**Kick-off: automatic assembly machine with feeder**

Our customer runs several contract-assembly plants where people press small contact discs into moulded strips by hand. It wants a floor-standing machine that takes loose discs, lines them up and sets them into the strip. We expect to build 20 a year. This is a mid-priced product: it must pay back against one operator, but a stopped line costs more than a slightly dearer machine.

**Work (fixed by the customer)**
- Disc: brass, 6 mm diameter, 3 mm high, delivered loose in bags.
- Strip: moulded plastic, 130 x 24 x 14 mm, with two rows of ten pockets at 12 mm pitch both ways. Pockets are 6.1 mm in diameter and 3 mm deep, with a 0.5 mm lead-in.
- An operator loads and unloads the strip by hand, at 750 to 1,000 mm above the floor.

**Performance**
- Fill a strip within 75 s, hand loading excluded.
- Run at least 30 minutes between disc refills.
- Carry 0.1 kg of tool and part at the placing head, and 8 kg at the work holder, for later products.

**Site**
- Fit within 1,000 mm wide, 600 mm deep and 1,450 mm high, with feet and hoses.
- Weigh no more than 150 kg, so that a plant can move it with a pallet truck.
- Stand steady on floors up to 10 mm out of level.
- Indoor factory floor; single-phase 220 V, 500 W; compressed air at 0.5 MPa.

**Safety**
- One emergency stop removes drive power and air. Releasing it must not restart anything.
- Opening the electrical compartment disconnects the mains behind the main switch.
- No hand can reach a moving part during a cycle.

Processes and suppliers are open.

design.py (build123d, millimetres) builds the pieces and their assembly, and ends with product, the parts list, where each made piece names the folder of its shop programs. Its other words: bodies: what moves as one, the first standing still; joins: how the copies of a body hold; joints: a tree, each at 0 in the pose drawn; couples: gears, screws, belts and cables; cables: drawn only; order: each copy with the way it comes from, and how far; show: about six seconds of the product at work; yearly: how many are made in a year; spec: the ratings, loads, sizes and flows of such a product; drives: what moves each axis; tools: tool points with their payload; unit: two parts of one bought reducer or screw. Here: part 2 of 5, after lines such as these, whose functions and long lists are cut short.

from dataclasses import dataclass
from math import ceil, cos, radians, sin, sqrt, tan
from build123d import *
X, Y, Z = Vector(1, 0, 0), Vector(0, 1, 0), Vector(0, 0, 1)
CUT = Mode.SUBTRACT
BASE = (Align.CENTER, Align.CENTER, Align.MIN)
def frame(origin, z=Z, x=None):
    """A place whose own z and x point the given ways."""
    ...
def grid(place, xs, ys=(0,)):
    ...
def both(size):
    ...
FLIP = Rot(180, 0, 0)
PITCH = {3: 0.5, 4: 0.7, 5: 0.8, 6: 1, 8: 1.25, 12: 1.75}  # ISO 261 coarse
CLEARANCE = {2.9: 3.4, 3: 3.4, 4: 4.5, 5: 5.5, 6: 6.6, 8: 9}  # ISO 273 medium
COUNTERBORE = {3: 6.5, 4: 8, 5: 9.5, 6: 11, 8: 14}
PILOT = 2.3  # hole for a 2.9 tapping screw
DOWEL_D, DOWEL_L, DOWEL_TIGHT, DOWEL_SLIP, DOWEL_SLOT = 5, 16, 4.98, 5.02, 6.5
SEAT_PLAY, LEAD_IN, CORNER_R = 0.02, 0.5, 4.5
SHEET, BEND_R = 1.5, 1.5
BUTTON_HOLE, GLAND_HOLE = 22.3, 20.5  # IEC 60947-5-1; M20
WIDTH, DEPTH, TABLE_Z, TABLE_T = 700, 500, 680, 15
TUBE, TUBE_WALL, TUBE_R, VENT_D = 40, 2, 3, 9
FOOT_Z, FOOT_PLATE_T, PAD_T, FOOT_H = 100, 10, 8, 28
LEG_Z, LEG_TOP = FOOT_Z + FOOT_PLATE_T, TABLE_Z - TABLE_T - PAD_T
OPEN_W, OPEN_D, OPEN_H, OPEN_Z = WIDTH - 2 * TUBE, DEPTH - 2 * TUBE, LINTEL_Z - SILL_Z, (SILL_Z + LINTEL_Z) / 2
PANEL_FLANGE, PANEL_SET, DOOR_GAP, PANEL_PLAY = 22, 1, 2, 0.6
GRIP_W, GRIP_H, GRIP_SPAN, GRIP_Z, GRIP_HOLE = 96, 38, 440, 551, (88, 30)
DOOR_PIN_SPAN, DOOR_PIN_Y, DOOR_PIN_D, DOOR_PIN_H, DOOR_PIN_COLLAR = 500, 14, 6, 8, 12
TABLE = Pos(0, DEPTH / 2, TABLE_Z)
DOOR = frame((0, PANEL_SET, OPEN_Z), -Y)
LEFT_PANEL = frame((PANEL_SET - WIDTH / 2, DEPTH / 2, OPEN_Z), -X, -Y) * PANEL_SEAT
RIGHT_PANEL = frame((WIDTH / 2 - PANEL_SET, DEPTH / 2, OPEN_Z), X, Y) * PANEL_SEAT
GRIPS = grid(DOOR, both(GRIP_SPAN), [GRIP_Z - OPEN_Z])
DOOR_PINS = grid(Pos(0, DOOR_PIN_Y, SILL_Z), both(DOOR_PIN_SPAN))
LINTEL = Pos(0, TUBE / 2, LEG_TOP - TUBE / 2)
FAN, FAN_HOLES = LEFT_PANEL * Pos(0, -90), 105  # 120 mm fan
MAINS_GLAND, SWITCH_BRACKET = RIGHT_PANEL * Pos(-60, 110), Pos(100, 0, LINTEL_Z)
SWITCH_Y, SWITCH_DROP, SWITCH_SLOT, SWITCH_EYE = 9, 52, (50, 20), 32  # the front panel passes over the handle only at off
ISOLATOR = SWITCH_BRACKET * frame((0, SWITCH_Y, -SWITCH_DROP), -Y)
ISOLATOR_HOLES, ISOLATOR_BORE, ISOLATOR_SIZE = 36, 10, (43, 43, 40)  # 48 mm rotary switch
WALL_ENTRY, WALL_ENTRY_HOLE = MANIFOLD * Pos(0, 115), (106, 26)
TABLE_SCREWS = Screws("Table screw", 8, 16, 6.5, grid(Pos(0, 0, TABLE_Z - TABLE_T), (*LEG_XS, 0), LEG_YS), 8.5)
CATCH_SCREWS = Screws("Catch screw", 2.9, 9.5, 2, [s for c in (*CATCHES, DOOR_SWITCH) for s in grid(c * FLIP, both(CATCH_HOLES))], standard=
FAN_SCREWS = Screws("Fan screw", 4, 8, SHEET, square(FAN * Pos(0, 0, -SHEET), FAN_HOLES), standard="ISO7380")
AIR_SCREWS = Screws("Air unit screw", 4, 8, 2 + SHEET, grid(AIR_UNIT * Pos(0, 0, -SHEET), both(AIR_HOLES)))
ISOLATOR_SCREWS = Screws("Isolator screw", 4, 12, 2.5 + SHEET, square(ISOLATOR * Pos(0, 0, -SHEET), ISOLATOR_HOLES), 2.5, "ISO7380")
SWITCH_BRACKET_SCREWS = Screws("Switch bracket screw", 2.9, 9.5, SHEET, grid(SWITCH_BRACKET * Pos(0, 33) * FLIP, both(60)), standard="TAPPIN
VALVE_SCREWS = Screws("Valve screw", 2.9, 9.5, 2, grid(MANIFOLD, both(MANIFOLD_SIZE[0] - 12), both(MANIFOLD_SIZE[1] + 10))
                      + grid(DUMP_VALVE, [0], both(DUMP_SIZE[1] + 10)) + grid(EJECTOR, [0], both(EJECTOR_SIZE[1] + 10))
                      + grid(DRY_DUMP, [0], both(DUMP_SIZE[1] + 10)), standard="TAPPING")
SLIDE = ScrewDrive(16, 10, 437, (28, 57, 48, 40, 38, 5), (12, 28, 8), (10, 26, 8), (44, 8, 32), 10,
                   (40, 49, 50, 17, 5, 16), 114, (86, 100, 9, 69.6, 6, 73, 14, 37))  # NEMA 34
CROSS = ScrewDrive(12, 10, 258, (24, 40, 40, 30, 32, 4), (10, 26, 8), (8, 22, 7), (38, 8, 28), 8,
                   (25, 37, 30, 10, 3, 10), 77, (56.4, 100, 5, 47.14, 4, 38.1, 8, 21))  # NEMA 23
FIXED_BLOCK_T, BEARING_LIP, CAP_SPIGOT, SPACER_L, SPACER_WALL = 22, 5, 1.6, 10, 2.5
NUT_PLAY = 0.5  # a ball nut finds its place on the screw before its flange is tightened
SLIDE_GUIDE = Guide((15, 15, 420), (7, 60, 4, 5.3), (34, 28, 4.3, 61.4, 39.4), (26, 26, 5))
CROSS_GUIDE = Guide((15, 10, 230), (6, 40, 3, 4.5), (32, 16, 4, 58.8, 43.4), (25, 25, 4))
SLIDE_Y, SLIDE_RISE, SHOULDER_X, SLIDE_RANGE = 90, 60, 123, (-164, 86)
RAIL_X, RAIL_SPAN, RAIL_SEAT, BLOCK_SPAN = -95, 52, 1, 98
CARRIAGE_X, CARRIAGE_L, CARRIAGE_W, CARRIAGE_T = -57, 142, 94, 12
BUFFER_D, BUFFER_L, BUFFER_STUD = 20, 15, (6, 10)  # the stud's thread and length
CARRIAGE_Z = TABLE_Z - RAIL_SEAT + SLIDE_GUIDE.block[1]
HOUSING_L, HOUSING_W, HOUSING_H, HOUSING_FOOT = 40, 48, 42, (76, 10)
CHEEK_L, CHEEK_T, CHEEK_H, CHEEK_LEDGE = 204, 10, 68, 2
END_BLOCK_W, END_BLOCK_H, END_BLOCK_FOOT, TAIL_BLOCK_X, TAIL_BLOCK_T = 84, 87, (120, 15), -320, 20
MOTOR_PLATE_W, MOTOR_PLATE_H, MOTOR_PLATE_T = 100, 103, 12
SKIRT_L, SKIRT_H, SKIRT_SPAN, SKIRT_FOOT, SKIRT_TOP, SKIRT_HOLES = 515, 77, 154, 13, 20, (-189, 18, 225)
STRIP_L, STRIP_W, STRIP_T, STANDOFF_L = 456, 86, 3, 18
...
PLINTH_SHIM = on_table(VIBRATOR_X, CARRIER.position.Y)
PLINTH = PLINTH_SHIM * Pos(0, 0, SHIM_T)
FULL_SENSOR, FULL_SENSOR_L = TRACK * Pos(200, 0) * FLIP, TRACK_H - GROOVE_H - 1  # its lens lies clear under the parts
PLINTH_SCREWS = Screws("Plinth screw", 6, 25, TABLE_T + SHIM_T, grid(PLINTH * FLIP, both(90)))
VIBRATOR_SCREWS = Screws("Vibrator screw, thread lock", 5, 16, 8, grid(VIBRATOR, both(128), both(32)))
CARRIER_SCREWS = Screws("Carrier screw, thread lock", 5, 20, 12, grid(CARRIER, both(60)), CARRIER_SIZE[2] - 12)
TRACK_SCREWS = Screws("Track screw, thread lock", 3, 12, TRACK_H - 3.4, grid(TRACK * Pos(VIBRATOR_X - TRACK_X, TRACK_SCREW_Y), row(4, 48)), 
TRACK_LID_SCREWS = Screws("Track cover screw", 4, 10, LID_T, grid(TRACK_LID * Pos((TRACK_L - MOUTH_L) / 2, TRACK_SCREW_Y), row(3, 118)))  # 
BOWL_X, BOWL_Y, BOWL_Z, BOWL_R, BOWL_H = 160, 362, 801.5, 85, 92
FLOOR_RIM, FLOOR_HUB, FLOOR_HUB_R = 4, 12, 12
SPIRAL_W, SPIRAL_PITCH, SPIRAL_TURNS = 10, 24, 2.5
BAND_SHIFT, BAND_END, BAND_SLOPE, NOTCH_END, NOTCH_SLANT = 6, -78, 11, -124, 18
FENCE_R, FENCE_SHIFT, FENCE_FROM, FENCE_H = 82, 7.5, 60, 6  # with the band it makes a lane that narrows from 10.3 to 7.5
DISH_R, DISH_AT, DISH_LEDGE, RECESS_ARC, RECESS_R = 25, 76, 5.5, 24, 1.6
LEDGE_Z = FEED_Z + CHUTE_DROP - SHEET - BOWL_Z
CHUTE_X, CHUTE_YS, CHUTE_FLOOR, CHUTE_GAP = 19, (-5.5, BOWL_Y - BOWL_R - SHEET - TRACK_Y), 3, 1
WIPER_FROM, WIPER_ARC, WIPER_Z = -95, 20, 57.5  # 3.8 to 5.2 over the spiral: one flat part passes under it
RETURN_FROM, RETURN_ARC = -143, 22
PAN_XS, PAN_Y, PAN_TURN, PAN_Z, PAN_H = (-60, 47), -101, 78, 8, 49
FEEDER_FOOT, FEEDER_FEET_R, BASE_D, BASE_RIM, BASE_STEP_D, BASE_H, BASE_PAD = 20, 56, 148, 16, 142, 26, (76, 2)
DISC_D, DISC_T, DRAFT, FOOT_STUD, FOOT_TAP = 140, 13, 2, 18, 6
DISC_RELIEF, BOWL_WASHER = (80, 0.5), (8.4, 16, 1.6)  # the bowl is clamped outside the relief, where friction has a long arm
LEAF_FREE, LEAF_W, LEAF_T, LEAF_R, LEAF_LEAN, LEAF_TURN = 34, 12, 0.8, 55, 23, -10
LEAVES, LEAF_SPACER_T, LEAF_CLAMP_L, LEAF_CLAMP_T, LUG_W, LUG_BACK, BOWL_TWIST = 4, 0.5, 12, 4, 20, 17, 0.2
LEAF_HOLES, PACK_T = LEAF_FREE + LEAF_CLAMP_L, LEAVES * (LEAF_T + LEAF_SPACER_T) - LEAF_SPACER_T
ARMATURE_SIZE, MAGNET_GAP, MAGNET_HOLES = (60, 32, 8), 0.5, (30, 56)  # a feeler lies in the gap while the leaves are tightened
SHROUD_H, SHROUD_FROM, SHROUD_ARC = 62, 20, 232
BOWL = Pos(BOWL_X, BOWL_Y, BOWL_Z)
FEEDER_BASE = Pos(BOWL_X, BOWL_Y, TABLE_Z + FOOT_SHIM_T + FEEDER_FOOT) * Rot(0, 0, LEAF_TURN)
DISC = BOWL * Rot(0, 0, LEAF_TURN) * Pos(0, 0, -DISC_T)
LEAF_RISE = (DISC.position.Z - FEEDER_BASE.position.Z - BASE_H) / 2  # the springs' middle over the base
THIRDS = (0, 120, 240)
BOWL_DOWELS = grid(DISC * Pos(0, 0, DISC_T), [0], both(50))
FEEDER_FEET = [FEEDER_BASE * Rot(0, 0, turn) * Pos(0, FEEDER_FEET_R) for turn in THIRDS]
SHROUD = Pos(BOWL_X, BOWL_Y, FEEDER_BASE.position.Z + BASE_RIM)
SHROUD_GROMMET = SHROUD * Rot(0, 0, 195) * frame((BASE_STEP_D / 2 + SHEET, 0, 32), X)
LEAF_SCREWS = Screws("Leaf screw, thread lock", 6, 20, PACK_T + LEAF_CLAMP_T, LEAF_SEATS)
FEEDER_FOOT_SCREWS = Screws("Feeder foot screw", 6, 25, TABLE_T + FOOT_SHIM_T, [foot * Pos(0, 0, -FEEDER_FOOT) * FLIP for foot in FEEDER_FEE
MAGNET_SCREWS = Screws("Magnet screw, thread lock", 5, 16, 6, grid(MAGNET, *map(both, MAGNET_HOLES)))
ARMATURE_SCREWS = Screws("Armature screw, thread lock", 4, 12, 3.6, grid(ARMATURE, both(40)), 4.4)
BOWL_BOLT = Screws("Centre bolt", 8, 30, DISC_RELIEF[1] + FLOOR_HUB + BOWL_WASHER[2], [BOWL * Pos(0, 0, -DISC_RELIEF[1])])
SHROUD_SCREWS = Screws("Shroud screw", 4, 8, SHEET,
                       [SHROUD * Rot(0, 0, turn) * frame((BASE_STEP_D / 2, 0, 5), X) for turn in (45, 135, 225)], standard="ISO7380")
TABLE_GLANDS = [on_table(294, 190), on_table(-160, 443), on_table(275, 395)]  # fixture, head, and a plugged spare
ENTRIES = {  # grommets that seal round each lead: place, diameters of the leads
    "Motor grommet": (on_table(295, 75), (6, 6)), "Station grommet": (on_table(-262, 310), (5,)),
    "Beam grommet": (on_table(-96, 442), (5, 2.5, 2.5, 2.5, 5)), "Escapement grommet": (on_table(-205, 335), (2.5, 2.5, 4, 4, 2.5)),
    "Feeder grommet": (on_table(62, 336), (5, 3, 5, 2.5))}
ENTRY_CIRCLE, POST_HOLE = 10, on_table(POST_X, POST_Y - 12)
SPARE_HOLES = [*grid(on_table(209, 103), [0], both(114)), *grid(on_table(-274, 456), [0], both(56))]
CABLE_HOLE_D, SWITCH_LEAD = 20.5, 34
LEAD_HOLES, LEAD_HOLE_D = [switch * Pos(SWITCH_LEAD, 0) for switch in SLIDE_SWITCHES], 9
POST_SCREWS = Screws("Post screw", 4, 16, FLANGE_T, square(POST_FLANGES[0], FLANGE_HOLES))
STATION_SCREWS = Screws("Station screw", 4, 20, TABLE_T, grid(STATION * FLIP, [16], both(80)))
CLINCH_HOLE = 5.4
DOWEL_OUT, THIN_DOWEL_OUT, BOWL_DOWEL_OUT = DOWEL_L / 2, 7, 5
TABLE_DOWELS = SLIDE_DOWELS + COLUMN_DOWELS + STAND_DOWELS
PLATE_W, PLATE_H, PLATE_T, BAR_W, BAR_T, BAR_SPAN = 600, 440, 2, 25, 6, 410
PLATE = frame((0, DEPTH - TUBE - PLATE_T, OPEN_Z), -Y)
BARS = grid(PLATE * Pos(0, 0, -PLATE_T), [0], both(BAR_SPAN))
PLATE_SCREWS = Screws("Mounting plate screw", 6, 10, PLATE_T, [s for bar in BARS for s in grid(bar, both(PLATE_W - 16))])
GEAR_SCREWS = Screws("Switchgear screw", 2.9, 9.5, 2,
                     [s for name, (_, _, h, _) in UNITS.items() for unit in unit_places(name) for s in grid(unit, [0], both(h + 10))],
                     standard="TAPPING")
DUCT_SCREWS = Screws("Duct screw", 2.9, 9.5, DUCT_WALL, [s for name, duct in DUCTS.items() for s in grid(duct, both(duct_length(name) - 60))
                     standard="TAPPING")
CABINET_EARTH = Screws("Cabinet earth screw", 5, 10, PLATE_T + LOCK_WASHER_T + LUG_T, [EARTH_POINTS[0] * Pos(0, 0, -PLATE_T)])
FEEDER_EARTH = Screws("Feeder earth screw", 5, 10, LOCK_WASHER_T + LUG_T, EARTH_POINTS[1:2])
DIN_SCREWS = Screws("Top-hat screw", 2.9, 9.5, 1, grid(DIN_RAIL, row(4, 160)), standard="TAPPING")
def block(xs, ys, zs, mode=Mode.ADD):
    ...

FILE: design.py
def disc(d, z0, z1, mode=Mode.ADD):
    with Locations((0, 0, z0)):
        Cylinder(d / 2, z1 - z0, align=BASE, mode=mode)


def slab(w, h, r, z0, z1, mode=Mode.ADD, at=(0, 0)):
    with BuildSketch(Plane.XY.offset(z0)) as outline:
        with Locations(at):
            RectangleRounded(w, h, r)
    extrude(outline.sketch, z1 - z0, mode=mode)


def hexagon(flats, z0, z1, mode=Mode.ADD):
    with BuildSketch(Plane.XY.offset(z0)) as outline:
        RegularPolygon(flats / 2, 6, major_radius=False)
    extrude(outline.sketch, z1 - z0, mode=mode)


def prism(plane, corners, start, end, mode=Mode.ADD):
    """An outline of corners (u, v), or (u, v, radius), extruded between two offsets of the plane."""
    with BuildSketch(plane.offset(start)) as outline:
        with BuildLine():
            Polyline(*[corner[:2] for corner in corners], close=True)
        make_face()
        for u, v, radius in (corner for corner in corners if len(corner) == 3):
            fillet(outline.vertices().sort_by_distance((u, v))[0], radius)
    extrude(outline.sketch, end - start, dir=plane.z_dir, mode=mode)


def mirrored(half):
    """A whole outline from its right half."""
    return [*half, *[(-u, *rest) for u, *rest in reversed(half)]]


def octagon(side, corner):
    a, b = side / 2, side / 2 - corner
    return mirrored([(b, -a), (a, -b), (a, b), (b, a)])


def revolved(*outline, start=0, arc=360, mode=Mode.ADD):
    """An outline of (radius, z), turned about z."""
    with BuildSketch(Plane.XZ.rotated((0, 0, start))) as section:
        with BuildLine():
            Polyline(*outline, close=True)
        make_face()
    revolve(section.sketch, Axis.Z, arc, mode=mode)


def ring(inner_r, outer_r, z0, z1, **sector):
    revolved((inner_r, z0), (outer_r, z0), (outer_r, z1), (inner_r, z1), **sector)


def folded(plane, line, start, end, t=SHEET):
    """Sheet that lies to the left of a line of sharp corners, bent at a radius of its thickness."""
    points = [Vector(point) for point in line]
    ways = [(b - a).normalized() for a, b in zip(points, points[1:])]
    near, far = [], []
    for point, before, after in zip(points, [ways[0], *ways], [*ways, ways[-1]]):
        other = point + Z.cross(before + after) * (t / (1 + before.dot(after)))
        turn = before.cross(after).Z
        radii = [(), ()] if abs(turn) < 1e-6 else [(2 * t,), (t,)][::1 if turn > 0 else -1]
        near.append((point.X, point.Y, *radii[0]))
        far.append((other.X, other.Y, *radii[1]))
    prism(plane, near + far[::-1], start, end)


def tray(w, h, depth):
    """A sheet with its face on z = 0 and four flanges folded back."""
    bend = BEND_R + SHEET
    for plane, across, along in ((Plane.XZ, w, h), (Plane.YZ, h, w)):
        folded(plane, [(across / 2, -depth), (across / 2, 0), (-across / 2, 0), (-across / 2, -depth)], *both(along - 2 * bend - 1))
        for side in (-1, 1):  # the flanges reach out to close the corners
            outer, inner = side * across / 2, side * (across / 2 - SHEET)
            prism(plane, [(outer, -depth), (outer, -bend - 0.5), (inner, -bend - 0.5), (inner, -depth)], *both(along - 2 * SHEET - 0.6))


def seen_from(piece, places):
    """Places of the machine in the coordinates of the piece."""
    return Locations(*[piece.inverse() * place for place in places])


def clearance_holes(piece, *sets):
    for screws in sets:
        with seen_from(piece, screws.seats):
            disc(CLEARANCE[screws.d], -0.2, screws.grip + 0.2, CUT)
            if screws.sunk:
                disc(COUNTERBORE[screws.d], screws.grip, screws.grip + screws.sunk, CUT)


def blind_thread(d, reach):
    """A tapped hole for a screw that enters by reach: two more pitches of thread, and three of core hole."""
    thread = ceil(reach + 2 * PITCH[d])
    disc(d, -thread, 0.2, CUT)
    disc(round(d - PITCH[d], 1), -thread - 3 * PITCH[d], 0, CUT)


def tapped_holes(piece, *sets, through=0):
    for screws in sets:
        with seen_from(piece, screws.seats):
            if through:
                disc(PILOT if screws.standard == "TAPPING" else screws.d, -through, 0, CUT)
            else:
                blind_thread(screws.d, screws.length - screws.grip)


def round_holes(piece, places, d, z0, z1):
    with seen_from(piece, places):
        disc(d, z0, z1, CUT)


def dowel_seats(piece, places, out=DOWEL_OUT):
    """Blind press-fit holes."""
    with seen_from(piece, places):
        disc(DOWEL_TIGHT, out - DOWEL_L - 1, 0, CUT)
        disc(DOWEL_D - 0.2, out - DOWEL_L - 3.5, 0, CUT)


def dowel_holes(piece, places, out=DOWEL_OUT):
    """Over each pair of dowels: a slip-fit hole, and a slot that points at it and takes up the error of their pitch."""
    for first, second in zip(places[::2], places[1::2]):
        with seen_from(piece, [first]):
            disc(DOWEL_SLIP, 0, out + 1, CUT)
            disc(DOWEL_D - 0.2, 0, out + 2, CUT)
            Cone(DOWEL_SLIP / 2 + LEAD_IN, DOWEL_SLIP / 2, LEAD_IN, align=BASE, mode=CUT)
        with BuildSketch(Plane(piece.inverse() * frame(second.position, Plane(second).z_dir, second.position - first.position))) as slot:
            SlotOverall(DOWEL_SLOT, DOWEL_SLIP)
        extrude(slot.sketch, out + 1, mode=CUT)


def seat(piece, mouth, d, depth):
    """A bored seat with a lead-in; the mouth's z points out of it."""
    with seen_from(piece, [mouth * FLIP]):
        disc(d + SEAT_PLAY, 0, depth, CUT)
        Cone((d + SEAT_PLAY) / 2 + LEAD_IN, (d + SEAT_PLAY) / 2, LEAD_IN, align=BASE, mode=CUT)


def fixed_bearing_seat(piece, drive, axis):
    seat(piece, axis * Pos(0, 0, FIXED_BLOCK_T - BEARING_LIP), drive.fixed[1], FIXED_BLOCK_T - BEARING_LIP)
    round_holes(piece, [axis], drive.fixed[1] - 5, -BEARING_LIP, 0)


def footed(w, h, foot, thickness, *root_radius):
    """An upright block across x with a foot on each side."""
    prism(Plane.YZ, mirrored([(foot[0] / 2, 0), (foot[0] / 2, foot[1]), (w / 2, foot[1], *root_radius), (w / 2, h)]), *both(thickness))


def tee_slot(plane, mouth, start, end):
    """The slot for a floating joint, open at v = mouth."""
    neck, room = TEE_NECK / 2, TEE_W / 2
    prism(plane, mirrored([(room, mouth - TEE_LIP - TEE_ROOM), (room, mouth - TEE_LIP), (neck, mouth - TEE_LIP), (neck, mouth)]), start, end, CUT)


# ======== Cabinet
def frame_tube(plane, length):
    with BuildSketch(plane) as section:
        RectangleRounded(TUBE, TUBE, TUBE_R)
        RectangleRounded(TUBE - 2 * TUBE_WALL, TUBE - 2 * TUBE_WALL, TUBE_R - TUBE_WALL, mode=CUT)
    extrude(section.sketch, length / 2, both=True)


def vented_tube(length):
    with BuildPart() as tube:
        frame_tube(Plane.YZ, length)
        disc(VENT_D, 0, TUBE / 2, CUT)  # vent for welding
    return tube.part


def make_upright():
    with BuildPart() as upright:
        frame_tube(Plane.XY, LEG_TOP - LEG_Z)
    return upright.part


def make_long_tube():
    return vented_tube(OPEN_W)


def make_short_tube():
    return vented_tube(OPEN_D)


def make_lintel():
    with BuildPart() as lintel:
        add(vented_tube(OPEN_W))
        tapped_holes(LINTEL, CATCH_SCREWS, SWITCH_BRACKET_SCREWS, through=TUBE_WALL)
    return lintel.part


def tapped_pad(thickness, thread):
    with BuildPart() as pad:
        slab(TUBE, TUBE, TUBE_R, 0, thickness)
        disc(thread, 0, thickness, CUT)
    return pad.part


def make_foot_plate():
    return tapped_pad(FOOT_PLATE_T, 12)


def make_table_pad(facing_stock=0):
    return tapped_pad(PAD_T + facing_stock, TABLE_SCREWS.d)


def make_floor_panel():
    with BuildPart() as panel:
        tray(OPEN_W - PANEL_PLAY, OPEN_D - PANEL_PLAY, PANEL_FLANGE)
    return panel.part


def make_rear_panel():
    with BuildPart() as panel:
        tray(OPEN_W - PANEL_PLAY, OPEN_H - PANEL_PLAY, PANEL_FLANGE)
    return panel.part


def vent_slots(x, y):
    with BuildSketch() as slots:
        with Locations((x, y)), GridLocations(52, 10, 2, 9):
            SlotOverall(46, 5)
    extrude(slots.sketch, -SHEET, mode=CUT)


def make_left_panel():
    with BuildPart() as panel:
        tray(OPEN_D - PANEL_PLAY, OPEN_H - PANEL_PLAY, PANEL_FLANGE)
        vent_slots(0, FAN.position.Z - OPEN_Z)
        clearance_holes(LEFT_PANEL, FAN_SCREWS)
    return panel.part


def make_right_panel():
    with BuildPart() as panel:
        tray(OPEN_D - PANEL_PLAY, OPEN_H - PANEL_PLAY, PANEL_FLANGE)
        vent_slots(-70, -40)
        round_holes(RIGHT_PANEL, AIR_SCREWS.seats, CLINCH_HOLE, 0, SHEET)
        round_holes(RIGHT_PANEL, [MAINS_GLAND], 16.3, -SHEET, 0)  # M16 gland
        tapped_holes(RIGHT_PANEL, VALVE_SCREWS, through=SHEET)
        with seen_from(RIGHT_PANEL, [WALL_ENTRY]):
            block(*map(both, WALL_ENTRY_HOLE), (-SHEET, 0), CUT)
    return panel.part


def make_front_panel():
    with BuildPart() as panel:
        tray(OPEN_W - 2 * DOOR_GAP, OPEN_H - 2 * DOOR_GAP, PANEL_FLANGE)
        with seen_from(DOOR, GRIPS):
            block(*map(both, GRIP_HOLE), (-SHEET, 0), CUT)
        round_holes(DOOR, DOOR_PINS, DOOR_PIN_D + 1, 0, DOOR_PIN_H)
        with seen_from(DOOR, [ISOLATOR]):  # the main switch's handle comes through here
            block(*map(both, SWITCH_SLOT), (6, 9), CUT)
            disc(SWITCH_EYE, 6, 9, CUT)
    return panel.part


def make_switch_bracket():
    back = SWITCH_Y + SHEET
    with BuildPart() as bracket:  # hangs from the lintel, and steps forward under the front panel's flange
        folded(Plane.YZ, [(back, -SWITCH_DROP - 30), (back, -16), (27, -16), (27, -SHEET), (TUBE, -SHEET)], *both(72))
        round_holes(SWITCH_BRACKET, [ISOLATOR], ISOLATOR_BORE, -SHEET, 0)
        clearance_holes(SWITCH_BRACKET, ISOLATOR_SCREWS, SWITCH_BRACKET_SCREWS)
    return bracket.part


def make_panel_pin():
    r = DOOR_PIN_D / 2
    with BuildPart() as pin:
        revolved((0, 0), (DOOR_PIN_COLLAR / 2, 0), (DOOR_PIN_COLLAR / 2, DOOR_GAP), (r, DOOR_GAP),
                 (r, DOOR_PIN_H - 3), (r - 1, DOOR_PIN_H), (0, DOOR_PIN_H))
    return pin.part


def make_mounting_bar():
    with BuildPart() as bar:
        block(both(OPEN_W), both(BAR_W), (-BAR_T, 0))
        tapped_holes(BARS[0], PLATE_SCREWS, CABINET_EARTH, through=BAR_T)
    return bar.part


def make_mounting_plate():
    with BuildPart() as plate:
        slab(PLATE_W, PLATE_H, 4, -PLATE_T, 0)
        clearance_holes(PLATE, PLATE_SCREWS, CABINET_EARTH)
        tapped_holes(PLATE, GEAR_SCREWS, DIN_SCREWS, DUCT_SCREWS, through=PLATE_T)
    return plate.part


def make_table_plate():
    rail_w, _, rail_l = SLIDE_GUIDE.rail
    with BuildPart() as table:
        slab(WIDTH, DEPTH, TUBE_R, -TABLE_T, 0)
        for y in both(RAIL_SPAN):  # rail seats
            slab(rail_l + 16, rail_w + 0.06, 6, -RAIL_SEAT, 0, CUT, at=(RAIL_X, SLIDE_Y + y - DEPTH / 2))
        clearance_holes(TABLE, TABLE_SCREWS, MOTOR_PLATE_SCREWS, STAND_SCREWS, PLINTH_SCREWS, FEEDER_FOOT_SCREWS, STATION_SCREWS)
        tapped_holes(TABLE, END_BLOCK_SCREWS, COLUMN_FOOT_SCREWS, POST_SCREWS, through=TABLE_T)
        tapped_holes(TABLE, SLIDE_RAIL_SCREWS, SKIRT_SCREWS, SLIDE_SWITCH_SCREWS)
        dowel_seats(TABLE, TABLE_DOWELS)
        with seen_from(TABLE, SPARE_HOLES):
            blind_thread(6, 6)
        round_holes(TABLE, TABLE_GLANDS, GLAND_HOLE, -TABLE_T, 0)
        round_holes(TABLE, [POST_HOLE, *[place for place, _ in ENTRIES.values()]], CABLE_HOLE_D, -TABLE_T, 0)
        round_holes(TABLE, LEAD_HOLES, LEAD_HOLE_D, -TABLE_T, 0)
    return table.part


# ======== Fixture slide
def make_drive_end_housing():
    with BuildPart() as end:
        footed(END_BLOCK_W, END_BLOCK_H, END_BLOCK_FOOT, FIXED_BLOCK_T, CORNER_R)
        fixed_bearing_seat(DRIVE_BLOCK, SLIDE, SLIDE_AXIS)
        clearance_holes(DRIVE_BLOCK, END_BLOCK_SCREWS)
        tapped_holes(DRIVE_BLOCK, SLIDE_CAP_SCREWS, STRIP_SCREWS)
        dowel_holes(DRIVE_BLOCK, SLIDE_DOWELS)
        with seen_from(DRIVE_BLOCK, STANDOFFS):
            blind_thread(4, 6)
        with seen_from(DRIVE_BLOCK, BUFFERS):
            blind_thread(*BUFFER_STUD)
    return end.part


def make_tail_end_housing():
    with BuildPart() as end:
        footed(END_BLOCK_W, END_BLOCK_H, END_BLOCK_FOOT, TAIL_BLOCK_T, CORNER_R)
        seat(TAIL_BLOCK, TAIL_BLOCK * frame((TAIL_BLOCK_T / 2, 0, SLIDE_RISE), X), SLIDE.floating[1], TAIL_BLOCK_T)
        clearance_holes(TAIL_BLOCK, END_BLOCK_SCREWS)
        tapped_holes(TAIL_BLOCK, STRIP_SCREWS)
        dowel_holes(TAIL_BLOCK, SLIDE_DOWELS)
        with seen_from(TAIL_BLOCK, STANDOFFS):
            blind_thread(4, 6)
        with seen_from(TAIL_BLOCK, BUFFERS):
            blind_thread(*BUFFER_STUD)
    return end.part


def bearing_cap(drive):
    side, thickness, pitch = drive.cap
    with BuildPart() as cap:
        prism(Plane.XY, octagon(side, 3), 0, thickness)
        disc(drive.fixed[1] - 0.1, -CAP_SPIGOT, 0)  # bears on the outer rings
        disc(drive.fixed[1] - 6, -CAP_SPIGOT, thickness, CUT)
        with GridLocations(pitch, pitch, 2, 2):
            disc(CLEARANCE[4], 0, thickness, CUT)
    return cap.part


def make_slide_bearing_cap():
    return bearing_cap(SLIDE)


def make_cross_bearing_cap():
    return bearing_cap(CROSS)


def sleeve(bore, d, length):
    with BuildPart() as tube:
        ring(bore / 2, d / 2, 0, length)
    return tube.part


def make_slide_spacer():
    return sleeve(SLIDE.fixed[0] + 0.1, SLIDE.fixed[0] + 2 * SPACER_WALL, SPACER_L)


def make_cross_spacer():
    return sleeve(CROSS.fixed[0] + 0.1, CROSS.fixed[0] + 2 * SPACER_WALL, SPACER_L)


def make_slide_motor_plate():
    with BuildPart() as plate:
        Box(MOTOR_PLATE_T, MOTOR_PLATE_W, MOTOR_PLATE_H, align=BASE)
        seat(MOTOR_PLATE, SLIDE_AXIS * Pos(0, 0, SLIDE.motor_z), SLIDE.motor[5] + 0.05, MOTOR_PLATE_T)  # NEMA 34 pilot
        tapped_holes(MOTOR_PLATE, SLIDE_MOTOR_SCREWS, through=MOTOR_PLATE_T)
        tapped_holes(MOTOR_PLATE, MOTOR_PLATE_SCREWS)
        dowel_holes(MOTOR_PLATE, SLIDE_DOWELS)
        with Locations((0, -SLIDE.motor[3] / 2, MOTOR_PLATE_H)):
            Hole(1.5, 2.5)
    return plate.part


def make_carriage_plate():
    with BuildPart() as plate:
        Box(CARRIAGE_L, CARRIAGE_W, CARRIAGE_T, align=BASE)
        clearance_holes(CARRIAGE, CARRIAGE_SCREWS)
        tapped_holes(CARRIAGE, HOUSING_SCREWS, through=CARRIAGE_T)
        tapped_holes(CARRIAGE, CHEEK_SCREWS)
    return plate.part


def make_nut_housing():
    with BuildPart() as housing:
        footed(HOUSING_W, HOUSING_H, HOUSING_FOOT, HOUSING_L)
        seat(HOUSING, SLIDE_NUT, SLIDE.nut[0] + NUT_PLAY, HOUSING_L)
        clearance_holes(HOUSING, HOUSING_SCREWS)
        tapped_holes(HOUSING, SLIDE_NUT_SCREWS)
    return housing.part


def make_cheek():
    with BuildPart() as cheek:
        Box(CHEEK_L, CHEEK_T, CHEEK_H, align=BASE)
        block(both(CHEEK_L), (CHEEK_T / 2 - CHEEK_LEDGE, CHEEK_T), (0, CARRIAGE_T), CUT)  # this ledge lands on the carriage plate
        clearance_holes(CHEEKS[1], CHEEK_SCREWS)
        tapped_holes(CHEEKS[1], FIXTURE_SCREWS)
        tapped_holes(CHEEKS[1], FLAG_SCREWS, through=CHEEK_T)
    return cheek.part


def make_flag():
    toe = TABLE_Z + SWITCH_SIZE[2] + SENSE_GAP - CARRIAGE_Z
    with BuildPart() as flag:
        folded(Plane.YZ, [(-FLAG_TOE, toe), (0, toe), (0, FLAG_HOLES[1] + 7)], *both(FLAG_W))
        clearance_holes(FLAG, FLAG_SCREWS)
    return flag.part


def make_skirt():
    with BuildPart() as skirt:
        folded(Plane.YZ, [(SKIRT_TOP, SKIRT_H), (0, SKIRT_H), (0, SHEET), (-SKIRT_FOOT, SHEET)], *both(SKIRT_L))
        clearance_holes(SKIRTS[0], SKIRT_SCREWS)
        round_holes(Pos(), grid(frame((0, 0, SKIRT_H / 2), Y), both(SKIRT_L - 8), both(36)), 2.5, -SHEET, SHEET)
    return skirt.part


def make_top_strip():
    with BuildPart() as strip:
        slab(STRIP_L, STRIP_W, 2, 0, STRIP_T)
        clearance_holes(STRIP, STRIP_SCREWS)
    return strip.part


def make_end_cover():
    with BuildPart() as cover:  # a skirt that is leant on bears against the covers at its two ends
        folded(Plane.XZ, [(0, 0.5), (0, END_COVER_H), (STANDOFF_L - 0.5, END_COVER_H)], *both(END_COVER_W))
        clearance_holes(END_COVER, END_COVER_SCREWS)
    return cover.part


def make_drive_cover():
    with BuildPart() as cover:
        block(both(END_COVER_W), (0.5, END_COVER_H), (0, SHEET))
        with BuildSketch():  # it lifts off over the screw
            SlotCenterToCenter(2 * SLIDE_RISE, SHAFT_SLOT, rotation=90)
        extrude(amount=SHEET, mode=CUT)
        clearance_holes(DRIVE_COVER, END_COVER_SCREWS)
    return cover.part


# ======== Fixture
def make_fixture_base():
    with BuildPart() as base:
        Box(CHEEK_L, FIXTURE_W, FIXTURE_T, align=BASE)
        clearance_holes(FIXTURE, FIXTURE_SCREWS, RISER_SCREWS)
        tapped_holes(FIXTURE, JUNCTION_SCREWS, BRACKET_SCREWS, through=FIXTURE_T)
    return base.part


def make_riser():
    with BuildPart() as riser:
        Box(*RISER_SIZE, align=BASE)
        tapped_holes(RISERS[0], RISER_SCREWS, NEST_SCREWS)
    return riser.part


def make_deck():
    with BuildPart() as deck:
        Box(DECK_L, DECK_W, DECK_T, align=BASE)
        clearance_holes(DECK, NEST_SCREWS)
        tapped_holes(DECK, WALL_SCREWS, END_WALL_SCREWS, through=DECK_T)
        round_holes(DECK, NEST_DOWELS, DOWEL_TIGHT, -DECK_T, DECK_T)
    return deck.part


def make_nest():
    left, back = -WORK_L / 2, WORK_W / 2
    with BuildPart() as nest:
        block((left - LEDGE_W, -left + NEST_APRON), (-back - NEST_APRON, back + LEDGE_W), (0, NEST_T))
        block((left + 10, -left), (back, back + LEDGE_W), (NEST_T, NEST_T + LEDGE_H))
        block((left - LEDGE_W, left), (-back, back - 6), (NEST_T, NEST_T + LEDGE_H))
        clearance_holes(NEST, NEST_SCREWS)
        dowel_holes(NEST, NEST_DOWELS, THIN_DOWEL_OUT)
    return nest.part


def clamp_wall(place, length, height, screws):
    with BuildPart() as wall:
        Box(length, WALL_T, height, align=BASE)
        round_holes(place, CLAMPS, ROD_HOLE, 0, WALL_T)
        clearance_holes(place, CLAMP_SCREWS, screws)
    return wall.part


def make_side_wall():
    return clamp_wall(SIDE_WALL, DECK_L, SIDE_WALL_H, WALL_SCREWS)


def make_end_wall():
    return clamp_wall(END_WALL, END_WALL_L, END_WALL_H, END_WALL_SCREWS)


def make_clamp_pad():
    with BuildPart() as pad:  # the nest under it keeps it from turning
        Box(JAW_L, JAW_H, JAW_T, align=BASE)
        clearance_holes(JAWS[0], JAW_SCREWS)
    return pad.part


def make_conduit_bracket():
    with BuildPart() as bracket:
        folded(Plane.XZ, [(-BRACKET_FOOT, 0), (0, 0), (0, CONDUIT_RISE + BRACKET_W / 2)], *both(BRACKET_W), BRACKET_T)
        round_holes(CONDUIT_BRACKET, [FIXTURE_GLAND], GLAND_HOLE, -BRACKET_T, 0)
        clearance_holes(CONDUIT_BRACKET, BRACKET_SCREWS)
    return bracket.part


# ======== Column and cross beam
def make_column_foot():
    with BuildPart() as foot:
        slab(*COLUMN_FOOT[:2], 4, 0, COLUMN_FOOT[2])
        block(both(COLUMN_W + SEAT_PLAY), both(COLUMN_FOOT[1]), (COLUMN_FOOT[2] - COLUMN_GROOVE, COLUMN_FOOT[2]), CUT)
        clearance_holes(COLUMN_FOOT_AT, COLUMN_FOOT_SCREWS, COLUMN_SCREWS)
        dowel_holes(COLUMN_FOOT_AT, COLUMN_DOWELS)
    return foot.part


def make_column():
    ledge = BEAM_Z - COLUMN.position.Z
    with BuildPart() as column:
        Box(COLUMN_W, COLUMN_D, ledge + COLUMN_LAP, align=BASE)
        block((COLUMN_W / 2 - COLUMN_STEP, COLUMN_W / 2), both(COLUMN_D), (ledge, ledge + COLUMN_LAP), CUT)  # the beam rests here
        clearance_holes(COLUMN, BEAM_SCREWS)
        tapped_holes(COLUMN, COLUMN_SCREWS)
    return column.part


def make_beam():
    front, rear = (end.position.Y - BEAM_FRONT for end in SLOT_ENDS)
    datum = CROSS_RAIL_Z - CROSS_GUIDE.rail[0] / 2 - BEAM_Z
    with BuildPart() as beam:
        block((0, BEAM_T), (0, BEAM_REAR - BEAM_FRONT), (0, BEAM_TOP - BEAM_Z))
        block((-RAIL_LIP[0], 0), (0, CROSS_GUIDE.rail[2]), (datum - RAIL_LIP[1], datum))
        with BuildSketch(Plane.YZ):  # way for the nut bracket
            with Locations(((front + rear) / 2, CROSS_Z - BEAM_Z)):
                SlotCenterToCenter(rear - front, SLOT_W)
        extrude(amount=BEAM_T, mode=CUT)
        tapped_holes(BEAM, BEAM_SCREWS, CROSS_RAIL_SCREWS, CROSS_SWITCH_SCREWS, through=BEAM_T)
        tapped_holes(BEAM, FRONT_PLATE_SCREWS, CROSS_PLATE_SCREWS, BEAM_COVER_SCREWS)
        clearance_holes(BEAM, BEARING_BLOCK_SCREWS)
        round_holes(BEAM, BEAM_DOWELS, DOWEL_TIGHT, -BEAM_T, 0)
        dowel_seats(BEAM, CROSS_PLATE_DOWELS, THIN_DOWEL_OUT)
    return beam.part

def make_front_plate():
    left = BEAM_X - CROSS_X
    with BuildPart() as plate:
        block((left, left + BEAM_W), (FRONT_PLATE_Z - CROSS_Z, BEAM_TOP - CROSS_Z), (0, END_PLATE_T))
        seat(FRONT_PLATE, SUPPORT, SUPPORT_PILOT + 0.05, END_PLATE_T)
        clearance_holes(FRONT_PLATE, FRONT_PLATE_SCREWS)
        tapped_holes(FRONT_PLATE, SUPPORT_SCREWS, through=END_PLATE_T)
        tapped_holes(FRONT_PLATE, BEAM_COVER_SCREWS)
    return plate.part


def make_cross_bearing_housing():
    with BuildPart() as housing:
        Box(BEAM_W - BEAM_T, 2 * (BEAM_TOP - CROSS_Z), FIXED_BLOCK_T, align=BASE)
        fixed_bearing_seat(CROSS_BEARING_BLOCK, CROSS, CROSS_AXIS)
        tapped_holes(CROSS_BEARING_BLOCK, CROSS_CAP_SCREWS, BEARING_BLOCK_SCREWS, BEAM_COVER_SCREWS)
        dowel_holes(CROSS_BEARING_BLOCK, BEAM_DOWELS)
    return housing.part


def make_cross_motor_plate():
    left = BEAM_X - CROSS_X
    with BuildPart() as plate:
        block((left, left + CROSS_PLATE_SIZE[0]), both(CROSS_PLATE_SIZE[1]), (0, END_PLATE_T))
        seat(CROSS_MOTOR_PLATE, CROSS_MOTOR_PLATE * FLIP, CROSS.motor[5] + 0.05, END_PLATE_T)  # NEMA 23 pilot
        clearance_holes(CROSS_MOTOR_PLATE, CROSS_PLATE_SCREWS)
        dowel_holes(CROSS_MOTOR_PLATE, CROSS_PLATE_DOWELS, THIN_DOWEL_OUT)
        tapped_holes(CROSS_MOTOR_PLATE, CROSS_MOTOR_SCREWS, through=END_PLATE_T)
    return plate.part


def make_nut_bracket():
    with BuildPart() as bracket:
        Box(*BRACKET_SIZE, align=BASE)
        block((BEAM_X - CROSS_GUIDE.block[1] - CROSS_X, 0), both(TONGUE_T), (0, BRACKET_SIZE[2]))  # tongue
        fillet(bracket.edges().filter_by(Axis.Z).sort_by_distance((0, 0, 0))[:2], CORNER_R)
        seat(NUT_BRACKET, CROSS_NUT, CROSS.nut[0] + NUT_PLAY, BRACKET_SIZE[2])
        tapped_holes(NUT_BRACKET, CROSS_NUT_SCREWS, TONGUE_SCREWS)
    return bracket.part


def make_beam_cover():
    with BuildPart() as cover:
        folded(Plane.XZ, [(0, 0), (BEAM_W + BEND_R, 0), (BEAM_W + BEND_R, -COVER_H)], -COVER_L, 0)
        clearance_holes(BEAM_COVER, BEAM_COVER_SCREWS)
    return cover.part


# ======== Head
def make_head_plate():
    with BuildPart() as plate:
        block((0, HEAD_PLATE_T), HEAD_PLATE_YS, (0, HEAD_PLATE_H))
        clearance_holes(HEAD_PLATE, HEAD_PLATE_SCREWS, TONGUE_SCREWS, MOUNT_SCREWS, STOP_SCREWS)
        tapped_holes(HEAD_PLATE, LIFT_RAIL_SCREWS, TARGET_SCREWS, through=HEAD_PLATE_T)
        tapped_holes(HEAD_PLATE, MAST_SCREWS)
    return plate.part


def make_target_plate():
    with BuildPart() as plate:
        block(both(TARGET_W), (-TARGET_W / 2, TARGET_HOLES[1] + 7), (0, TARGET_T))
        fillet(plate.edges().filter_by(Axis.Z), 1)
        clearance_holes(TARGET, TARGET_SCREWS)
    return plate.part


def make_lift_mount():
    with BuildPart() as mount:
        block((-MOUNT_L, 0), both(MOUNT_W), (0, MOUNT_T))
        round_holes(MOUNT, [LIFT_CYLINDER], ROD_HOLE, 0, MOUNT_T)
        clearance_holes(MOUNT, LIFT_SCREWS)
        tapped_holes(MOUNT, MOUNT_SCREWS)
    return mount.part


def make_ram():
    with BuildPart() as ram:
        Box(RAM_T, RAM_W, RAM_H, align=BASE)
        block(both(RAM_T), (0, HEAD_PLATE_YS[1]), RAM_LUG)  # lug for the depth screw
        fillet(ram.edges().filter_by(Axis.X).sort_by_distance((0, RAM_W / 2, sum(RAM_LUG) / 2))[:2], CORNER_R)
        tee_slot(Plane.YZ, RAM_H, *both(RAM_T))
        clearance_holes(RAM, RAM_SCREWS)
        tapped_holes(RAM, DEPTH_SCREW, through=RAM_LUG[1] - RAM_LUG[0])
        with Locations(FLIP):
            blind_thread(6, NOZZLE_STUD)
        disc(5, 0, RAM_PORT + 3, CUT)  # vacuum passage
        with seen_from(RAM, [VACUUM_PORT]):
            disc(5, -5.5, 0, CUT)  # M5 port
            disc(4.2, -RAM_T / 2, 0, CUT)
    return ram.part


def make_depth_stop():
    with BuildPart() as stop:  # the depth screw lands on it
        block((-STOP_SIZE[0], 0), both(STOP_SIZE[1]), (0, STOP_SIZE[2]))
        tapped_holes(STOP, STOP_SCREWS)
    return stop.part


def spanner_flats(d, z0, z1):
    for xs in ((-d, -JOINT_FLATS / 2), (JOINT_FLATS / 2, d)):
        block(xs, both(d), (z0, z1), CUT)


def threaded_stud(d, length):
    """A stud below z = 0, with its relief groove and chamfer."""
    root = d / 2 - 0.7 * PITCH[d]
    revolved((0, 0), (root, 0), (root, -1.5), (d / 2, -1.5), (d / 2, LEAD_IN - length), (d / 2 - LEAD_IN, -length), (0, -length))


def make_floating_joint():
    with BuildPart() as joint:
        threaded_stud(4, JOINT_STUD)
        disc(JOINT_D, 0, JOINT_COLLAR + JOINT_NECK + JOINT_HEAD)
        ring(JOINT_NECK_D / 2, JOINT_D, JOINT_COLLAR, JOINT_COLLAR + JOINT_NECK, mode=CUT)
        spanner_flats(JOINT_D, 0, 5)
    return joint.part


def make_conduit_mast():
    r = BRACKET_W / 2
    with BuildPart() as mast:
        prism(Plane.XY, [(7, -36, 2), (7, MAST_Z + r, 4), (MAST_X - r, MAST_Z + r, 8), (MAST_X - r, MAST_Z - r, 8), (-9, -10, 8), (-9, -36, 2)], 0, MAST_T)
        round_holes(MAST, [HEAD_GLAND], GLAND_HOLE, -MAST_T, 0)
        clearance_holes(MAST, MAST_SCREWS)
    return mast.part


# ======== Escapement and track
def make_escapement_stand():
    with BuildPart() as stand:
        Box(*STAND_SIZE, WAY.position.Z - WAY_FLOOR + WAY_GROOVE - STAND.position.Z, align=BASE)
        tapped_holes(STAND, STAND_SCREWS, WAY_SCREWS)
        dowel_holes(STAND_SHIM, STAND_DOWELS, DOWEL_OUT - SHIM_T)
    return stand.part


def shim(place, size, screws, dowels=()):
    with BuildPart() as sheet:
        slab(*size, 1, 0, SHIM_T)
        clearance_holes(place, screws)
        if dowels:
            round_holes(place, dowels, CLEARANCE[DOWEL_D], 0, SHIM_T)
    return sheet.part


def make_stand_shim():
    return shim(STAND_SHIM, STAND_SIZE, STAND_SCREWS, STAND_DOWELS)


def make_plinth_shim():
    return shim(PLINTH_SHIM, VIBRATOR_SIZE[:2], PLINTH_SCREWS)


def make_shuttle_guide():
    flank, (front, rear) = SHUTTLE_W / 2, WAY_FENCE_YS
    with BuildPart() as guide:
        block(WAY_XS, WAY_YS, (-WAY_FLOOR, SHUTTLE_T))
        block(both(SHUTTLE_W), WAY_YS, (0, SHUTTLE_T), CUT)
        prism(Plane.XY, [(flank, front), (WAY_XS[1], front), (WAY_XS[1], rear), (flank + 1, rear), (flank, rear - 2)],
              0, SHUTTLE_H - 0.5)  # the fence shuts the pocket under the nozzle
        block(both(STAND_SIZE[0] + SEAT_PLAY), WAY_YS, (-WAY_FLOOR, WAY_GROOVE - WAY_FLOOR), CUT)  # sits astride the stand
        clearance_holes(WAY, WAY_SCREWS)
        tapped_holes(WAY, KEEPER_SCREWS, GATE_PLATE_SCREWS)
    return guide.part


def make_shuttle(grinding_stock=0):
    flank = (SHUTTLE_W - SHUTTLE_PLAY) / 2 + grinding_stock
    with BuildPart() as shuttle:
        block((-flank, flank), SHUTTLE_YS, (0, SHUTTLE_T - SHUTTLE_PLAY))
        block((KEEPER_XS[1] + 1, flank), SHUTTLE_NEST_YS, (0, SHUTTLE_H))  # its flank shuts the track
        with BuildSketch(Plane.XY.offset(SHUTTLE_H)):  # pocket for one part, open toward the track
            with Locations((SHUTTLE_W / 2, 0)):
                SlotOverall(2 * POCKET_D, POCKET_D)
        extrude(amount=-PART_H, mode=CUT)
        mouth = [(SHUTTLE_W / 2 - 1.5, POCKET_D / 2), (SHUTTLE_W / 2 + 0.5, POCKET_D / 2 + 0.5)]  # flared wider than the track
        prism(Plane.XY, [*[(x, -y) for x, y in mouth], *reversed(mouth)], SHUTTLE_H - PART_H, SHUTTLE_H, CUT)
        block((-flank, flank), both(3.6), (SHUTTLE_H - PART_H, SHUTTLE_H), CUT)  # the part sensor looks through here
        tee_slot(Plane.XY, SHUTTLE_YS[1], 0, SHUTTLE_T)
    return shuttle.part


def make_keeper():
    with BuildPart() as keeper:
        block(KEEPER_XS, KEEPER_YS, (0, KEEPER_H))
        clearance_holes(KEEPER, KEEPER_SCREWS)
        with seen_from(KEEPER, [PART_SENSOR]):
            disc(4, KEEPER_XS[0] - KEEPER_XS[1], 0, CUT)
            disc(CLEARANCE[4], KEEPER_XS[0] - KEEPER_XS[1] + SENSOR_THREAD, 0, CUT)
    return keeper.part


def make_escapement_plate():
    with BuildPart() as plate:
        block(both(2 * WAY_XS[1]), (0, GATE_PLATE_T), (0, GATE_PLATE_H))
        round_holes(GATE_PLATE, [GATE_CYLINDER], ROD_HOLE, 0, GATE_PLATE_T)
        clearance_holes(GATE_PLATE, GATE_SCREWS, GATE_PLATE_SCREWS)
    return plate.part


def make_plinth():
    with BuildPart() as plinth:
        Box(*VIBRATOR_SIZE[:2], VIBRATOR.position.Z - PLINTH.position.Z, align=BASE)
        tapped_holes(PLINTH, PLINTH_SCREWS, VIBRATOR_SCREWS)
    return plinth.part


def make_track_carrier():
    length, width, height = CARRIER_SIZE
    with BuildPart() as carrier:
        Box(*CARRIER_SIZE, align=BASE)
        block(both(length), (width / 2, width / 2 + CARRIER_LIP[0]), (0, height + CARRIER_LIP[1]))  # the track lies against this lip
        clearance_holes(CARRIER, CARRIER_SCREWS)
        tapped_holes(CARRIER, TRACK_SCREWS)
    return carrier.part


def make_track():
    with BuildPart() as track:
        block((0, TRACK_L), TRACK_YS, (0, TRACK_H))
        block((0, TRACK_L), both(GROOVE_W), (TRACK_H - GROOVE_H, TRACK_H), CUT)
        prism(Plane.YX, mirrored([(GROOVE_W / 2, TRACK_L - MOUTH_L), (MOUTH_W / 2, TRACK_L)]), -TRACK_H, GROOVE_H - TRACK_H, CUT)  # flared mouth
        clearance_holes(TRACK, TRACK_SCREWS)
        tapped_holes(TRACK, TRACK_LID_SCREWS, through=TRACK_H)
        round_holes(TRACK, [FULL_SENSOR], 4, -TRACK_H, 0)
    return track.part


def make_track_cover():
    with BuildPart() as cover:  # keeps the parts from riding over one another
        prism(Plane.XY, [(0, LID_Y), (TRACK_L - 2 * MOUTH_L, LID_Y), (TRACK_L - MOUTH_L, GROOVE_W / 2), (TRACK_L - MOUTH_L, TRACK_YS[1]),
                         (0, TRACK_YS[1])], 0, LID_T)  # it closes in from the side, once a part lies flat
        with BuildSketch(), Locations((FULL_SENSOR.position.X - TRACK_X, LID_Y)):  # on an empty track the sensor looks out through here
            SlotOverall(2 * LID_WINDOW, LID_WINDOW, rotation=90)
        extrude(amount=LID_T, mode=CUT)
        clearance_holes(TRACK_LID, TRACK_LID_SCREWS)
    return cover.part


# ======== Bowl feeder
def spring_lug():
    """The side view of a lug on the base, from its root; the leaning face is the springs' seat."""
    lean = radians(LEAF_LEAN)
    top = LEAF_RISE - LEAF_FREE / 2 * cos(lean) - PACK_T / 2 * sin(lean)
    toe = PACK_T / 2 / cos(lean) - LEAF_RISE * tan(lean)
    return [(toe, 0), (LUG_BACK, 0), (LUG_BACK, top), (toe + top * tan(lean), top)]


def base_casting(stock=0):
    """The feeder's base without its holes, with stock on the faces that are machined."""
    slope = tan(radians(DRAFT))
    (toe, _), (back, _), (_, top), (tip, _) = spring_lug()
    with BuildPart() as lug:
        for z, front, shrink in ((0, toe, 0), (top, tip, top * slope)):
            with BuildSketch(Plane.XY.offset(BASE_H + z)):
                with Locations((front - stock, -LEAF_R)):
                    Rectangle(back - shrink - front + stock, LUG_W + 2 - 2 * shrink, align=(Align.MIN, Align.CENTER))
        loft(ruled=True)
    rim, step, pad = BASE_D / 2 + stock, BASE_STEP_D / 2 + stock, BASE_PAD[0] / 2
    with BuildPart() as base:
        revolved((0, -stock), (rim + stock / 2, -stock), (rim, BASE_RIM + stock), (step, BASE_RIM + stock),
                 (step - stock / 4, BASE_H), (pad + BASE_PAD[1], BASE_H), (pad - stock, BASE_H + BASE_PAD[1] + stock), (0, BASE_H + BASE_PAD[1] + stock))
        with PolarLocations(0, len(THIRDS)):
            add(lug.part)
    return base.part


def make_feeder_base():
    with BuildPart() as base:
        add(base_casting())
        tapped_holes(FEEDER_BASE, LEAF_SCREWS, MAGNET_SCREWS, SHROUD_SCREWS, FEEDER_EARTH)
        with seen_from(FEEDER_BASE, [foot * FLIP for foot in FEEDER_FEET]):
            blind_thread(6, FOOT_STUD)
    return base.part


def make_top_disc():
    with BuildPart() as top:
        disc(DISC_D, 0, DISC_T)
        for turn in THIRDS:
            prism(Plane.XZ.rotated((0, 0, turn)), [(-u, -v) for u, v in spring_lug()], LEAF_R - LUG_W / 2, LEAF_R + LUG_W / 2)
        disc(DISC_RELIEF[0], DISC_T - DISC_RELIEF[1], DISC_T, CUT)
        round_holes(DISC, BOWL_DOWELS, DOWEL_TIGHT, -DISC_T, 0)
        tapped_holes(DISC, LEAF_SCREWS)
        tapped_holes(DISC, BOWL_BOLT, ARMATURE_SCREWS, through=DISC_T)
    return top.part


def make_leaf_spring(grinding_stock=0):
    """Twelve leaves give 2800 N m/rad, flatwise and edgewise together; bowl and base swing against each other on them at about 105 Hz."""
    with BuildPart() as leaf:  # hardened strip with ground edges: 320 MPa at the full swing
        Box(LEAF_HOLES + LEAF_CLAMP_L, LEAF_W + 2 * grinding_stock, LEAF_T, align=BASE)
        with GridLocations(LEAF_HOLES, 0, 2, 1):
            disc(CLEARANCE[LEAF_SCREWS.d], 0, LEAF_T, CUT)
    return leaf.part


def leaf_washer(thickness):
    with BuildPart() as washer:
        slab(LEAF_CLAMP_L, LUG_W, 1, 0, thickness)
        disc(CLEARANCE[LEAF_SCREWS.d], 0, thickness, CUT)
    return washer.part


def make_leaf_clamp():
    return leaf_washer(LEAF_CLAMP_T)


def make_leaf_spacer():
    return leaf_washer(LEAF_SPACER_T)  # keeps the leaves from rubbing


def make_coil_shim():
    across, along_slots = MAGNET_HOLES
    with BuildPart() as sheet:  # sets the magnet's gap; it slides out from under the slackened coil
        slab(across + 18, along_slots + 14, 3, 0, SHIM_T)
        with BuildSketch(), Locations((0, along_slots / 2)), GridLocations(across, 0, 2, 1):
            SlotCenterToCenter(2 * along_slots, CLEARANCE[MAGNET_SCREWS.d], rotation=90)
        extrude(amount=SHIM_T, mode=CUT)
    return sheet.part


def make_feeder_shroud():
    r = BASE_STEP_D / 2
    with BuildPart() as shroud:
        ring(r, r + SHEET, 0, SHROUD_H, start=SHROUD_FROM, arc=SHROUD_ARC)
        clearance_holes(SHROUD, SHROUD_SCREWS)
        round_holes(SHROUD, [SHROUD_GROMMET], LEAD_HOLE_D, -2 * SHEET, SHEET)
    return shroud.part


def make_bowl_floor():
    bore = CLEARANCE[BOWL_BOLT.d] / 2
    with BuildPart() as floor:
        revolved((bore, 0), (BOWL_R, 0), (BOWL_R, FLOOR_RIM), (BOWL_R - 2 * SPIRAL_W, FLOOR_RIM), (FLOOR_HUB_R, FLOOR_HUB), (bore, FLOOR_HUB))
        with BuildSketch(Plane.XY.offset(FLOOR_RIM)) as recess:  # the spiral starts flush in it and fills it
            Polygon((0.7, 0), (-2 * BOWL_R * tan(radians(RECESS_ARC)), -2 * BOWL_R), (0.7, -2 * BOWL_R), align=None)
            Circle(BOWL_R - SPIRAL_W - 0.5, mode=CUT)
            fillet(recess.vertices().sort_by(Axis.Y)[-2:], RECESS_R)
        extrude(amount=-SHEET, mode=CUT)
        dowel_holes(BOWL, BOWL_DOWELS, BOWL_DOWEL_OUT)
    return floor.part


def make_bowl_wall():
    with BuildPart() as wall:
        ring(BOWL_R, BOWL_R + SHEET, 0, BOWL_H, start=90, arc=359.9)  # welded seam at the rear
        ring(BOWL_R - 1, BOWL_R + 3, LEDGE_Z, BOWL_H, start=NOTCH_END + 10, arc=80 - NOTCH_END, mode=CUT)  # the track leaves here
        prism(Plane.YZ.rotated((0, 0, NOTCH_END)), [(NOTCH_SLANT / 2, LEDGE_Z), (NOTCH_SLANT, LEDGE_Z), (NOTCH_SLANT, BOWL_H), (-NOTCH_SLANT / 2, BOWL_H)],
              0, 2 * BOWL_R, CUT)
        ring(BOWL_R - 1, BOWL_R + 3, PAN_Z + SHEET, PAN_Z + 10, start=RETURN_FROM, arc=RETURN_ARC, mode=CUT)  # way back, at the pan's downstream end
    return wall.part


def make_bowl_spiral():
    r = BOWL_R - SPIRAL_W / 2
    with BuildPart() as spiral:
        with BuildLine() as path:
            Helix(SPIRAL_PITCH, SPIRAL_PITCH * SPIRAL_TURNS, r, lefthand=True)
        with BuildSketch(Plane((r, 0, 0), x_dir=X, z_dir=path.line % 0)):
            Rectangle(SPIRAL_W, SHEET)
        sweep(is_frenet=True)
    return spiral.part


def make_bowl_wiper():
    tip = Vector(BOWL_R - SPIRAL_W, 0).rotate(Axis.Z, -WIPER_ARC)
    with BuildPart() as wiper:  # turns stacked and standing parts back into the bowl
        ring(BOWL_R - SPIRAL_W - 1, BOWL_R, 0, SHEET, start=-WIPER_ARC, arc=WIPER_ARC)
        prism(Plane.XY, [(0, 1), (0, tip.Y), (tip.X, tip.Y), (BOWL_R - 0.8, 0), (BOWL_R - 0.8, 1)], 0, SHEET, CUT)
    return wiper.part


def make_bowl_ledge():
    with BuildPart() as ledge:  # the level end of the track, which swings out over the wall
        with Locations((0, -BAND_SHIFT)):
            disc(2 * (BOWL_R + BAND_SHIFT), 0, SHEET)
        disc(2 * (BOWL_R - SPIRAL_W), 0, SHEET, CUT)
        with Locations((0, -FENCE_SHIFT)):
            disc(2 * (FENCE_R - 3 * SHEET), 0, SHEET, CUT)
        with PolarLocations(BOWL_R - DISH_LEDGE - DISH_R, 1, DISH_AT):  # only a single file along the band gets past
            disc(2 * DISH_R, 0, SHEET, CUT)
        block((-2 * BOWL_R, 0), both(4 * BOWL_R), (0, SHEET), CUT)
        block((0, CHUTE_X), (-2 * BOWL_R, 0), (0, SHEET), CUT)
    return ledge.part


def make_bowl_fence():
    with BuildPart() as fence:  # steers the parts out over the wall and into the chute
        ring(FENCE_R - SHEET, FENCE_R, 0, FENCE_H, start=-90, arc=90 + FENCE_FROM)
    return fence.part


def make_bowl_band():
    r, high = BOWL_R + BAND_SHIFT, BOWL_H - LEDGE_Z
    with BuildPart() as band:
        ring(r, r + SHEET, 0, high, start=BAND_END, arc=90 - BAND_END)
        prism(Plane.YZ, [(0, high), (-r - 5, high), (-r - 5, high - (r + 5) * tan(radians(BAND_SLOPE)))], 0, r + 5, CUT)
    return band.part


def make_bowl_chute():
    end = TRACK_END + CHUTE_GAP - BOWL_X
    mouth = BOWL_Y - FENCE_SHIFT - FENCE_R - TRACK_Y + 0.5  # the inner wall starts behind the fence's end
    with BuildPart() as chute:
        block((end, CHUTE_X), CHUTE_YS, (-CHUTE_FLOOR, GROOVE_H))
        prism(Plane.XY, [(end, -GROOVE_W / 2), (CHUTE_X, -GROOVE_W / 2), (CHUTE_X, CHUTE_YS[1]), (0, CHUTE_YS[1]), (0, mouth),
                         (-12, GROOVE_W / 2), (end, GROOVE_W / 2)], 0, GROOVE_H, CUT)
    return chute.part


def pan_line():
    """The inside of the pan's wall, from the bowl round the front and back to the bowl."""
    ends = []
    for x, side in zip(PAN_XS, (-1, 1)):
        corner, way = Vector(x, PAN_Y), Vector(side * cos(radians(PAN_TURN)), sin(radians(PAN_TURN)))
        toward = -corner.dot(way)
        end = corner + way * (toward - sqrt(toward ** 2 - corner.length ** 2 + (BOWL_R + SHEET) ** 2))
        ends.append((end.X, end.Y))
    return [ends[1], (PAN_XS[1], PAN_Y), (PAN_XS[0], PAN_Y), ends[0]]


def make_pan_wall():
    with BuildPart() as wall:  # catches what falls off the outlet
        folded(Plane.XY, pan_line(), 0, PAN_H)
    return wall.part
